To: Design
Subject: Eight-outlet insulated connector for pad-mount transformers

Utilities feeding housing estates run out of places to land cables on the low-voltage bushings. We need an insulated connector that bolts to one bushing spade and gives eight cable outlets. Plan on 3,000 a year.

**Fits**
- Spade: vertical, up to 89 mm square, with four centred 14.3 mm holes on a 44.45 mm square. The installer supplies its 1/2 in bolts.
- Cables: they rise from ducts below. Each has a two-hole lug for 1/2 in bolts 44.45 mm apart. Palms are up to 16 mm thick and 38 mm wide, and end 19 mm past the far hole.
- Our optional rubber lug sleeves grip a round of insulation 33 to 42 mm across and 12 mm long, with 8 mm free between neighbours.

**Duty**
- 600 V class, 800 A in total, 250 A on any outlet, tested to ANSI C119.4. Conductors reach 90 °C.
- Fault: 25 kA for one second, possibly all on one outlet.
- Damp outdoor cabinet. Insulation at least 2 mm thick away from its ends; contact faces exposed.
- A cable may pull 500 N sideways or down at its lower bolt without yielding anything.
- Outlet bolts are tightened to 54 N m, dry or greased.

**Handling**
- Gloved fitters, one spanner, no loose nuts or washers. Any cable comes off without disturbing another. Work is done dead, and fitters already brush and grease aluminium joints; copper parts arrive tinned.
- 3.5 kg at most.
- As delivered, at most 210 mm long, 110 mm wide and 235 mm high. Toward the tank, nothing beyond 50 mm from the centre of the spade's holes.

**Cost:** $75 works cost, fasteners included.

We have a press shop, extrusion sawing, machining, a foundry, rubber and plastics moulding, and assembly. Regular suppliers cover forgings, plating, heat treatment, fasteners and springs.

The designer's answer:

**Eight lugs in 210 mm**

The lugs set the layout before the current does. A 38 mm palm plus 8 mm for the sleeves needs a 46 mm pitch, so I take 48. Eight outlets in one row would be 7 × 48 plus the ends, about 376 mm, against 210 allowed. Two rows of four it is.

The cheapest two-row layout has four flat tongues with a lug on each side and common through-bolts. It halves the bolts, but removing one cable loosens the one behind it, and it needs nuts. I give each lug its own post, with its flat facing outward and tapped threads. The eight posts hang from two bars, and the bars join in a bridge under an upright pad that bolts to the spade. The bridge runs on past the third pair of posts, so the round end of the gap stays clear of the pad's foot, and only the last pair hangs from separate bars.

A pad in the middle would share the load best, but the connector would then reach 92 mm toward the tank. I put the pad's centre 25 mm from the first pair of posts, so the covered end reaches 45 mm. The price is a longer lever from the last post, which the pad has to carry.

**Which metal, and how it gets its shape**

The metal comes to about 0.74 litre. In a copper alloy that is 6.5 kg, and better conductivity would not shrink it much, because threads and lugs set the size of the posts. In aluminium it is 2.0 kg. Milling it from solid means a block of 178.5 × 97.5 × 210 mm, 9.9 kg of stock for 2.0 kg of part, which the cost aim rules out. So it is a casting.

Pressure die casting traps gas that blisters in heat treatment, and I need the heat treatment for the threads. Sand needs a new mould for every part. At 3,000 a year a permanent die suits: gravity die casting in A356, brought to T6 by a contract heat treater, with a yield of 165 MPa, or about 95 MPa in shear.

The die parts on a horizontal plane round the bars. Posts draw downward and the pad upward, each with at least 1° of draft on its faces. The posts therefore thicken toward the bars, which also helps them to feed from above as they freeze. Contact faces carry 1 mm of stock at their free ends and are milled.

**Bolt length and the distance between rows**

These two settle each other. A washer pressed flat takes 2.4 mm. A 1-1/4 in bolt (31.75 mm) through a 16 mm palm enters the post by 13.35 mm, just over one diameter, which leaves greased threads too little margin. A 1-1/2 in bolt (38.1 mm) enters by 19.7 mm, the full thickness of the post, so I take that.

On empty outlets each tip can go 35.7 mm in at most. Flats 60 mm apart would do for the shorter bolt, but here opposite bolts would collide. I set the flats 73 mm apart, which leaves 1.6 mm between opposite tips, so unused bolts can be run in until their washers seat. The price is a connector 109.2 mm wide as delivered, of the 110 allowed. They should stay only snug: the plain shank under the head meets the thread's countersink before the washer is flat. That stays open: the thread's mouth must be cleared for the shank, about 2 mm deep, so that 54 N m on an empty outlet does no harm.

Each post is 28.6 mm across at the tip, with the flat 5 mm off its axis. At the lower bolt the flat is 27.3 mm wide, enough for a 25.4 mm washer, and the post is 19.5 mm thick, about 1.5 diameters of thread. The bolts sit 13 and 57.45 mm above the tip. The flat runs to 76.5 mm, where a lug ending 19 mm past its hole stops.

At 54 N m a dry bolt pulls 54 / (0.2 × 0.0127) = 21 kN; greased, with a factor of 0.15, it pulls 28 kN. Under a 16 mm palm about 17.7 mm of full thread is left after the bolt's point and the countersink. Taking 0.7 of the cylinder π × 12.7 × 17.7 as shear area gives 43 MPa dry and 57 MPa greased, against 95. A 1-1/4 in bolt would leave 11.4 mm and 89 MPa greased, and one 1 mm short would reach 98. Steel thread inserts would cure that too, but 48,000 a year work against the cost aim, so I leave them out.

The washers are conical springs, so that the joint keeps its pressure as aluminium swells and creeps. Their 11.9 mm bore is trapped by the rolled 12.7 mm thread, so nothing drops off. Bolt and washer are bought as one unit, sixteen per connector.

**The pad and the pull on the last post**

The worst pull is 500 N crosswise at the last post. The lower pad holes are 136.6 mm above it, giving 68 N m of bending, and 119 mm to one side, giving 60 N m of twist. Across those holes the pad keeps 51.8 mm of width. At 11 mm thick the bending stress is 68,300 / (51.8 × 11² / 6) = 65 MPa. Twist adds 32 MPa of shear, and together they make 86 MPa. An 8 mm pad would reach about 160 MPa, practically yield. I keep 11.

In the post itself the upper thread is the weak section: 500 × 44.45 = 22 N m on a net modulus of about 550 mm³, or 40 MPa.

The pad's back is milled flat down to 124.5 mm above the post tips, just inside the insulation. The insulation starts 24.5 mm below the lower holes, and an 89 mm spade ends 22.3 mm below them, so it lies flat. The front ends in a 10 mm radius, which leaves the root thicker.

Nuts on the spade's bolts would be loose parts and need a second spanner, and plain ones would sink into the aluminium. So two upright steel bars, 20 mm wide and 10 mm thick, lie on the pad's front, each tapped for an upper and a lower bolt. Each bolt has about 430 mm² of bar behind it, so 28 kN presses on the pad with 65 MPa, against 165. An M5 screw halfway up holds each bar on, clear of the lower holes where the pad is weakest. It also stops the bar from turning with the bolt: even the whole 54 N m would put only 54 / 0.0222 = 2.4 kN on it, against 0.6 × 800 × 14.2 = 6.8 kN to shear it. The installer's bolts must be at least 21 mm longer than the spade is thick.

**Current and fault**

Each bar is about 528 mm² beyond the bridge. With one outlet there at 250 A it carries 0.5 A/mm². The full pad carries 0.9, and 1.4 across the lower holes if all the current passes them.

The fault is harder on the bars. With 25 kA on one far outlet the bar sees 47.3 A/mm². At a hot resistivity of 0.055 µΩ m and a heat capacity of 2.6 J/cm³K, it warms by 47.3² × 0.055 / 2.6 = 47 K in a second, from 90 to 137 °C. PVC cable is usually allowed 140 to 160 °C in a short circuit. A 400 mm² bar would pass 170 °C, and even one 15.5 mm thick, about 495 mm², would warm by 54 K to 144 °C, past the lower limit. So the bars are 16.5 mm thick and 34.5 mm wide.

I leave the contact faces bare. Plating would add cost, and the fitters already brush and grease.

**Keeping water out of nine openings**

The insulation has to close round eight posts and a pad, with a slot through the middle. A clipped two-piece cover would have a seam all round for water. Dipping covers everything in one go, but the wall is hard to hold even. I mould plasticised PVC, rated 105 °C, straight over the primed body. The primer bonds it, and the jacket also wraps the bars and turns under the posts' outer shoulders.

The wall is 3 mm. On each post it ends in a round collar 37.4 to 37.9 mm across, with about 14 mm of straight length for the sleeve. Soft seals in the mould close on the posts and the pad, because a casting varies too much for steel to shut on.

**Order of work**

Cast, cut off the feeding system and heat treat. Mill the pad and flats, break their edges, then drill, countersink and tap. Mask the contact faces and threads, prime, and mould the jacket. Trim, clean the faces and gauge the threads. Screw the two tapped bars to the pad. Run in the sixteen bolts, leaving them 4 to 7 mm open, and pack.

**Check against the brief**

- Eight outlets and spade fit: met. Lug fit: open, as the longest palms have only 0.05 mm to spare on the flat. They must hang down on their bolts, as one pushed up through the 0.8 mm of play in its holes would ride on the flat's run-out. The flats, shoulders and collars must end about 1 mm higher. A 102 mm spade with centred holes would strike the jacket's neck.
- Sleeves: met; collars up to 37.9 mm across (33 to 42 asked) and 14 mm long (12 asked), with 10.1 mm between collars at the closest (8 asked), and 10 mm between 38 mm palms.
- 800 A and 250 A to ANSI C119.4: to be tested, as is whether the jacket keeps within its 105 °C beside conductors at 90 °C.
- 25 kA for one second: to be tested; the estimate is 47 K in the bar, to 137 °C, just under the lower of the usual PVC limits. Magnetic forces on the cables are not worked out; they must be before release, with the bending they put on the posts and pad.
- Insulation 2 mm: met, 3 mm away from the rounded ends. 600 V and sealing against damp: to be tested.
- 500 N pull: not shown yet. The nominal stress across the lower pad holes is 86 MPa against 165, but the peak at their edges, where yielding would start, has still to be calculated before the die is ordered.
- 54 N m: met by calculation, dry or greased, under palms up to 16 mm; 57 MPa at worst in the threads, against 95. Greased threads under a 16 mm palm are still to be tested.
- One spanner, no loose nuts or washers, each cable separate: met. At the outlets all heads are 19.05 mm across flats. The bolts themselves come right out to fit a lug. The installer's spade bolts screw into the tapped bars on the pad, so they need no nuts and no second spanner.
- Mass: met, about 3.4 kg of 3.5: body 2.0, jacket 0.2, bolts and washers 1.0, tapped bars and screws 0.2.
- Size as delivered: met, 184.5 × 109.2 × 210 mm, within 210 × 110 × 235. With 16 mm palms on both sides the width grows to 125.6 mm.
- Reach toward the tank: met, 45.3 mm of 50.
- $75: not costed. Casting, heat treatment, machining, moulding and fasteners must be priced at 3,000 a year before release.

The bridge and the post roots are the thickest metal and freeze last, so the first castings should be X-rayed there.

design.py (build123d, millimetres) builds the pieces and their assembly, and ends with product, the parts list, where each made piece names the folder of its shop programs. Its other words: bodies: what moves as one, the first standing still; joins: how the copies of a body hold; joints: a tree, each at 0 in the pose drawn; stops: copies that meet at the end of a range; order: each copy with the way it comes from, and how far; show: about six seconds of the product at work; stands: false if it is held, hung or bolted down; mounted: what a wall, door or bench holds; part_of: the larger machine; yearly: how many are made in a year; spec: the ratings, loads, sizes and flows of such a product; tools: tool points with their payload.

FILE: design.py
"""Insulated eight-outlet spade connector for a pad-mount transformer."""
from functools import cache
from math import radians, tan

from build123d import *


# Standard faces: NEMA CC 1 four-hole pad, and two-hole lugs on 1/2-13 UNC bolts
NEMA_PITCH = 44.45
NEMA_HOLE = 14.3
THREAD_D = 12.7
THREAD_PITCH = 25.4 / 13

# Casting
PARTING_Z = 109
DRAFT = 1
STOCK = 1  # on the contact faces, at their free ends
TIP_R = 1.5
RUNOUT_R = 1  # where the lug flats and the pad's back end
EDGE_BREAK = 0.3  # chamfer milled round the lug flats and both faces of the pad, drawn sharp
CUT_W, CUT_H = 30, 100  # cuts that run out into the air

# Posts: round at the root, D-shaped below the shoulder
POSTS_IN_ROW = 4
POST_PITCH = 48
ROW_Y = 31.5
POST_D = 28.6  # at the tip
SHOULDER_Z = 81
SHOULDER_FILLET = 2
FLAT_Y = 36.5  # threads are 1.5 diameters deep, and opposite bolts clear each other on empty outlets
FLAT_LENGTH = 76.5  # takes a lug that ends 3/4 in past its hole; behind the collar
LOWER_BOLT_Z = 13
THREAD_MOUTH_D = 13.5
THREAD_THROUGH = 21

BAR_W = 32.8  # at the parting
BAR_Z = 101
BAR_EDGE_R = 1
POST_FILLET = 7
CROWN_W = 34.5
CROWN_Z = 108.5
CROWN_TOP = 117.5
CROWN_R = 8
LIP_R = 0.5
GAP_X = 124  # centre of the round end of the gap, which goes right through

# Pad
PAD_X = 25
PAD_TOP = 210
PAD_W = 76.2  # at the top
PAD_T = 11
PAD_TAPER = 2
PAD_TOP_R = 2
PAD_EDGE_R = 2.5
PAD_FILLET = 5.5
PAD_FRONT_Z = 132.5
PAD_FRONT_R = 10
PAD_BACK_Z = 124.5  # flat down into the jacket's neck, for spades up to 3.5 in wide
PAD_MARGIN = 16
PAD_MOUTH_D = 16

# Jacket
WALL = 3
NECK_Z = 125
NECK_R = 1.5
COLLAR_R = 2

# Bolt to ASME B18.2.1, with its captive conical washer
BOLT_LENGTH = 38.1  # enters 1.5 diameters under a lug's palm of 16
HEAD_AF = 19.05
HEAD_H = 7.9
HEAD_TOP_D = 18.5
HEAD_CHAMFER = 30
POINT_CHAMFER = 1.5
CUP_D, CUP_DEPTH = 6, 0.6  # thread rolling leaves the point hollow
SHANK_D, SHANK_LENGTH = 11.3, 4  # the rolled thread stands proud of it and traps the washer
WASHER_D = 25.4
WASHER_BORE = 11.9
WASHER_T = 2.4
WASHER_CONE = 0.8  # free; flat at about 21 kN
BOLT_GAPS = (7, 4)  # from flat to washer, loose until a lug is fitted: lower bolts, upper bolts
HEAD_ANGLES = ((5, 30, 30, -5), (0, -10, 5, 15))

# Nut bars on the pad's front, tapped for the spade's bolts; an M5 screw keeps each on and stops it from turning
NUT_BAR_W, NUT_BAR_LENGTH, NUT_BAR_T = 20, 64, 10
NUT_BAR_CHAMFER = 1
SCREW_D, SCREW_PITCH, SCREW_LENGTH = 5, 0.8, 16
SCREW_HEAD_D, SCREW_HEAD_H = 8.5, 5
SCREW_KEY, SCREW_KEY_DEPTH = 4, 2.5
SCREW_CLEARANCE_D = 5.5
SCREW_THREAD_DEPTH = 8  # stops short of the pad's contact face

SLOPE = tan(radians(DRAFT))
SIDES = (-1, 1)
DOWN = (Align.CENTER, Align.CENTER, Align.MAX)
UP = (Align.CENTER, Align.CENTER, Align.MIN)
POST_XS = [i * POST_PITCH for i in range(POSTS_IN_ROW)]
ROW_LENGTH = POST_XS[-1]
ROWS = [(ROW_LENGTH / 2, side * ROW_Y) for side in SIDES]
BOLT_ZS = (LOWER_BOLT_Z, LOWER_BOLT_Z + NEMA_PITCH)
PAD_CENTRE_Z = PAD_TOP - PAD_MARGIN - NEMA_PITCH / 2
COLLAR_Z = SHOULDER_Z - WALL
WASHER_H = WASHER_T + WASHER_CONE


def facing(side, x, depth, z):
    """A plane that looks to the front (side -1) or the back (1), depth from the middle."""
    return Plane((x, side * depth, z), x_dir=(1, 0, 0), z_dir=(0, side, 0))


def u_outline(width):
    """Both bars, each of that width, and the bridge between them, seen from above."""
    with BuildSketch() as outline:
        with Locations((GAP_X, 0)):
            Rectangle(GAP_X + width / 2, 2 * ROW_Y, align=(Align.MAX, Align.CENTER))
            Circle(ROW_Y - width / 2, mode=Mode.SUBTRACT)
        with Locations(*ROWS):
            SlotCenterToCenter(ROW_LENGTH, width)
    return outline.sketch


def crown(skin):
    """The rounded top of both bars and the bridge; its lip is the parting line."""
    with BuildPart() as part:
        with BuildSketch(Plane.XY.offset(CROWN_Z - skin)):
            add(u_outline(CROWN_W + 2 * skin))
        extrude(amount=CROWN_TOP - CROWN_Z + 2 * skin)
        fillet(part.edges().group_by(Axis.Z)[-1], CROWN_R + skin)
        fillet(part.edges().group_by(Axis.Z)[0], LIP_R + skin)
    return part.part


def bars(skin, bottom):
    """Both bars, the bridge between them, and the round posts down to bottom."""
    tip = POST_D / 2 + skin
    with BuildPart() as part:
        with BuildSketch(Plane.XY.offset(PARTING_Z)):
            add(u_outline(BAR_W + 2 * skin))
        extrude(amount=BAR_Z - skin - PARTING_Z)
        draft(part.faces().filter_by(Axis.Z, reverse=True), Plane.XY.offset(PARTING_Z), -DRAFT)
        fillet(part.edges().group_by(Axis.Z)[0], BAR_EDGE_R + skin)
        with Locations(*[(x, side * ROW_Y, (bottom + PARTING_Z) / 2) for x in POST_XS for side in SIDES]):
            Cone(tip + bottom * SLOPE, tip + PARTING_Z * SLOPE, PARTING_Z - bottom)
        fillet(part.edges(Select.NEW).filter_by_position(Axis.Z, SHOULDER_Z, CROWN_Z), POST_FILLET - skin)
    return part.part


def pad_width(z):
    return PAD_W + 2 * (PAD_TOP - z) * tan(radians(PAD_TAPER))


def cast_pad_thickness(z):
    return PAD_T + 2 * (STOCK + (PAD_TOP - z) * SLOPE)


def pad(skin, top):
    """The pad as cast, up to top."""
    with BuildPart() as part:
        for z in (PARTING_Z, top):
            with BuildSketch(Plane((PAD_X, 0, z))):
                RectangleRounded(pad_width(z) + 2 * skin, cast_pad_thickness(z) + 2 * skin, PAD_EDGE_R + skin)
        loft(ruled=True)
    return part.part


def bus(skin, bottom, top):
    """Crown, bars, posts and pad from bottom to top: the metal at skin 0, the jacket's outside at skin WALL."""
    with BuildPart() as part:
        add(crown(skin))
        add(pad(skin, top))
        fillet(part.edges(Select.NEW), PAD_FILLET - skin)
        add(bars(skin, bottom))
    return part.part


@cache
def casting():
    with BuildPart() as part:
        add(bus(0, 0, PAD_TOP))
        fillet(part.edges().group_by(Axis.Z)[0], TIP_R)
        fillet(part.edges().group_by(Axis.Z)[-1], PAD_TOP_R)
        # The outer side of each post ends at the shoulder
        with BuildSketch(Plane.YZ.offset(-CUT_W)) as step:
            face, outside = FLAT_Y + STOCK, FLAT_Y + CUT_W
            Polygon((face, 0), (outside, 0), (outside, SHOULDER_Z), (face + SHOULDER_Z * SLOPE, SHOULDER_Z), align=None)
            fillet(step.vertices().group_by(Axis.Y)[-1].sort_by(Axis.X)[0], SHOULDER_FILLET)
            mirror(about=Plane.YZ)
        extrude(amount=ROW_LENGTH + 2 * CUT_W, mode=Mode.SUBTRACT)
    return part.part


@cache
def faced_casting():
    """The casting with its contact faces milled; each runs out in the cutter's radius."""
    with BuildPart() as part:
        add(casting())
        with BuildSketch(Plane.YZ.offset(-CUT_W)):
            with Locations((FLAT_Y, FLAT_LENGTH + RUNOUT_R)):
                RectangleRounded(CUT_W, CUT_H, RUNOUT_R, align=(Align.MIN, Align.MAX))
            mirror(about=Plane.YZ)
            with Locations((-PAD_T / 2, PAD_FRONT_Z - PAD_FRONT_R)):
                RectangleRounded(CUT_W, CUT_H, PAD_FRONT_R, align=(Align.MAX, Align.MIN))
            with Locations((PAD_T / 2, PAD_BACK_Z - RUNOUT_R)):
                RectangleRounded(CUT_W, CUT_H, RUNOUT_R, align=Align.MIN)
        extrude(amount=ROW_LENGTH + 2 * CUT_W, mode=Mode.SUBTRACT)
    return part.part


def make_body():
    with BuildPart() as part:
        add(faced_casting())
        for side in SIDES:
            # NEMA CC 1 four-hole pad
            with Locations(facing(side, PAD_X, PAD_T / 2, PAD_CENTRE_Z)), GridLocations(NEMA_PITCH, NEMA_PITCH, 2, 2):
                CounterSinkHole(NEMA_HOLE / 2, PAD_MOUTH_D / 2, PAD_T, 90)
            # 1/2-13 UNC threads for NEMA two-hole lugs
            with Locations(*[facing(side, x, FLAT_Y, z) for x in POST_XS for z in BOLT_ZS]):
                Cylinder(THREAD_D / 2, THREAD_THROUGH, align=DOWN, mode=Mode.SUBTRACT)
                Cone(0, THREAD_MOUTH_D / 2, THREAD_MOUTH_D / 2, align=DOWN, mode=Mode.SUBTRACT)
        # M5 threads for the nut bars' screws
        with Locations(*NUT_BARS):
            Cylinder(SCREW_D / 2, SCREW_THREAD_DEPTH, align=DOWN, mode=Mode.SUBTRACT)
    return part.part


@cache
def jacket_outside():
    with BuildPart() as part:
        add(bus(WALL, COLLAR_Z, NECK_Z))
        fillet(part.edges().group_by(Axis.Z)[0], COLLAR_R)
        fillet(part.edges().group_by(Axis.Z)[-1], NECK_R)
    return part.part


def make_jacket():
    with BuildPart() as part:
        add(jacket_outside())
        add(faced_casting(), mode=Mode.SUBTRACT)
    return part.part


def make_bolt():
    with BuildPart() as part:
        with BuildSketch():
            RegularPolygon(HEAD_AF / 2, 6, major_radius=False)
        extrude(amount=HEAD_H)
        with BuildSketch(Plane.XY.offset(HEAD_H)):
            Circle(HEAD_TOP_D / 2)
        extrude(amount=-HEAD_H, taper=HEAD_CHAMFER - 90, mode=Mode.INTERSECT)
        Cylinder(SHANK_D / 2, SHANK_LENGTH, align=DOWN)
        with Locations((0, 0, -SHANK_LENGTH)):
            Cylinder(THREAD_D / 2, BOLT_LENGTH - SHANK_LENGTH, align=DOWN)
        chamfer(part.edges().group_by(Axis.Z)[0], POINT_CHAMFER)
        with Locations((0, 0, CUP_DEPTH - BOLT_LENGTH)):
            Cone(CUP_D / 2, 0, CUP_DEPTH, align=DOWN, mode=Mode.SUBTRACT)
    return part.part


def make_washer():
    """Hollow side down, toward the lug; the top of the cone is at z = 0."""
    bore, rim = WASHER_BORE / 2, WASHER_D / 2
    with BuildPart() as part:
        with BuildSketch(Plane.XZ):
            Polygon((bore, 0), (bore, -WASHER_T), (rim, -WASHER_H), (rim, -WASHER_CONE), align=None)
        revolve(axis=Axis.Z)
    return part.part


def make_nut_bar():
    """Its back, which lies on the pad, is at z = 0."""
    with BuildPart() as part:
        Box(NUT_BAR_W, NUT_BAR_LENGTH, NUT_BAR_T, align=UP)
        chamfer(part.edges().group_by(Axis.Z)[-1], NUT_BAR_CHAMFER)
        with GridLocations(NEMA_PITCH, NEMA_PITCH, 1, 2):
            Cylinder(THREAD_D / 2, NUT_BAR_T, align=UP, mode=Mode.SUBTRACT)
            Cone(THREAD_MOUTH_D / 2, 0, THREAD_MOUTH_D / 2, align=UP, mode=Mode.SUBTRACT)
        Cylinder(SCREW_CLEARANCE_D / 2, NUT_BAR_T, align=UP, mode=Mode.SUBTRACT)
    return part.part


def make_screw():
    with BuildPart() as part:
        Cylinder(SCREW_HEAD_D / 2, SCREW_HEAD_H, align=UP)
        Cylinder(SCREW_D / 2, SCREW_LENGTH, align=DOWN)
        with BuildSketch(Plane.XY.offset(SCREW_HEAD_H)):
            RegularPolygon(SCREW_KEY / 2, 6, major_radius=False)
        extrude(amount=-SCREW_KEY_DEPTH, mode=Mode.SUBTRACT)
    return part.part


# Each nut bar: the plane of its back, centred between an upper and a lower hole of the pad
NUT_BARS = [facing(-1, PAD_X + side * NEMA_PITCH / 2, PAD_T / 2, PAD_CENTRE_Z) for side in SIDES]

# Each bolt: the plane under its head, the angle of its hexagon, and its gap; the back row is as the front
BOLTS = [
    (facing(side, x, FLAT_Y + gap + WASHER_H, z), angle, gap)
    for side in SIDES
    for z, gap, angles in zip(BOLT_ZS, BOLT_GAPS, HEAD_ANGLES)
    for x, angle in zip(POST_XS, angles)
]

if __name__ == "__main__":
    body, jacket, bolt, washer = make_body(), make_jacket(), make_bolt(), make_washer()
    nut_bar, screw = make_nut_bar(), make_screw()
    assembly = Compound(children=[
        Location() * body,  # Body-1
        Location() * jacket,  # Jacket-1
        *[seat.location * Rot(0, 0, angle) * bolt for seat, angle, _ in BOLTS],  # Bolt
        *[seat.location * washer for seat, _, _ in BOLTS],  # Conical washer
        *[seat.location * nut_bar for seat in NUT_BARS],  # Nut bar
        *[seat.offset(NUT_BAR_T).location * screw for seat in NUT_BARS],  # Retaining screw
    ])


def bolt_joint(n, seat, gap):
    """In until the washer meets the flat; out until the tip leaves the thread."""
    degrees_a_mm = 360 / THREAD_PITCH
    return {"name": f"bolt {n}", "type": "screw", "on": "bus", "moves": f"bolt {n}", "at": list(seat.origin), "axis": list(seat.z_dir),
            "pitch": THREAD_PITCH, "range": [-gap * degrees_a_mm, (BOLT_LENGTH - WASHER_H - gap) * degrees_a_mm], "comes_out": True}


NUMBERS = range(1, len(BOLTS) + 1)
JOINTS = [bolt_joint(n, seat, gap) for n, (seat, _, gap) in zip(NUMBERS, BOLTS)]
BOLT_UNIT = "hex bolt 1/2-13 UNC x 1-1/2 in, grade 5, with captive conical spring washer"

product = {
    "name": "Insulated eight-outlet transformer spade connector",
    "yearly": 3000,
    "pieces": {
        # A356-T6, solution treated and aged before it is machined, yield 165 MPa at least; the grade's name omits the temper
        "Body": {"folder": "body", "material": "aluminium A356", "finish": "aluminium",
                 "threads": [*[{"male": False, "d": THREAD_D, "pitch": THREAD_PITCH, "from": [x, side * FLAT_Y, z], "to": [x, side * (ROW_Y - POST_D / 2 - z * SLOPE), z]}
                             for side in SIDES for x in POST_XS for z in BOLT_ZS],
                             *[{"male": False, "d": SCREW_D, "pitch": SCREW_PITCH, "from": list(seat.origin), "to": list(seat.offset(-SCREW_THREAD_DEPTH).origin)}
                               for seat in NUT_BARS]]},
        # Plasticised electrical PVC, rated 105 C
        "Jacket": {"folder": "jacket", "material": "PVC", "finish": "#44484d plastic"},
        "Bolt": {"bought": BOLT_UNIT, "material": "steel", "finish": "zinc steel",
                 "threads": [{"male": True, "d": THREAD_D, "pitch": THREAD_PITCH, "from": [0, 0, -SHANK_LENGTH], "to": [0, 0, -BOLT_LENGTH]}]},
        "Conical washer": {"bought": BOLT_UNIT, "material": "spring steel", "finish": "zinc steel"},
        # Takes the installer's bolts, which come through the spade and the pad
        "Nut bar": {"folder": "bar", "material": "steel", "finish": "zinc steel",
                    "threads": [{"male": False, "d": THREAD_D, "pitch": THREAD_PITCH, "from": [0, side * NEMA_PITCH / 2, 0], "to": [0, side * NEMA_PITCH / 2, NUT_BAR_T]}
                                for side in SIDES]},
        "Retaining screw": {"bought": "socket head cap screw M5 x 16, class 8.8", "material": "steel", "finish": "zinc steel",
                            "threads": [{"male": True, "d": SCREW_D, "pitch": SCREW_PITCH, "from": [0, 0, 0], "to": [0, 0, -SCREW_LENGTH]}]},
    },
    # Each washer is captive but spins freely on its bolt
    "bodies": {"bus": ["Body-1", "Jacket-1", "Nut bar-1", "Nut bar-2", "Retaining screw-1", "Retaining screw-2"], **{f"bolt {n}": [f"Bolt-{n}", f"Conical washer-{n}"] for n in NUMBERS}},
    # The primer on the body bonds the jacket, so that no water gets in at the neck or the collars
    "joins": [["Jacket-1", "Body-1", "overmould"]],
    "joints": JOINTS,
    # In service the washer meets a lug, and its cone then flattens over 0.4 of a turn
    "stops": [{"joint": joint["name"], "at": joint["range"][0], "between": [f"Conical washer-{n}", "Body-1"]} for n, joint in zip(NUMBERS, JOINTS)],
    # The jacket is formed in place on the body, not slid over it
    "order": [{"put": ["Body-1"]}, {"put": ["Jacket-1"], "from": [0, 0, 1], "travel": PAD_TOP - COLLAR_Z},
              *[{"put": [f"{piece}-{n}"], "from": [0, -1, 0], "travel": SCREW_LENGTH} for n in (1, 2) for piece in ("Nut bar", "Retaining screw")],
              *[{"put": [f"Bolt-{n}", f"Conical washer-{n}"], "from": joint["axis"], "travel": BOLT_LENGTH} for n, joint in zip(NUMBERS, JOINTS)]],
    "show": [{"move": {joint["name"]: 900 for joint in JOINTS}, "seconds": 2},
             {"move": {joint["name"]: joint["range"][0] for joint in JOINTS}, "seconds": 3},
             {"move": {joint["name"]: 0 for joint in JOINTS}, "seconds": 1.5}],
    "stands": False,
    "mounted": ["Body-1"],
    # An accessory, held on the bushing's spade by the installer's four 1/2 in bolts
    "part_of": "pad-mount transformer",
    "spec": {
        "volts": 600, "amps": 800, "hz": 60, "ka": 25, "watts_lost": 12, "grams": 3400,
        "size": [ROW_LENGTH + CROWN_W + 2 * WALL, 2 * (FLAT_Y + max(BOLT_GAPS) + WASHER_H + HEAD_H), PAD_TOP],
        # The spade lies on the pad's back; the outlets have NEMA spacing, but threads in place of plain holes
        "mates": [["Body-1", "NEMA pad 4", [PAD_X, PAD_T / 2, PAD_CENTRE_Z], [0, 1, 0]],
                  *[["Body-1", "NEMA pad 2", [x, side * FLAT_Y, sum(BOLT_ZS) / 2], [0, side, 0]] for side in SIDES for x in POST_XS]],
        "swap": {"pull": [0, -1, 0], "grip": "Jacket-1", "live": False, "tools": True},
        # A cable's weight and a sideways push on the farthest post; the highest tightening torque
        "loads": [*[{"on": "Body-1", "newtons": 500, "way": way, "at": [ROW_LENGTH, -FLAT_Y, LOWER_BOLT_Z]} for way in ([0, 0, -1], [0, 1, 0])],
                  {"joint": "bolt 1", "newton_metres": 54}],
    },
}
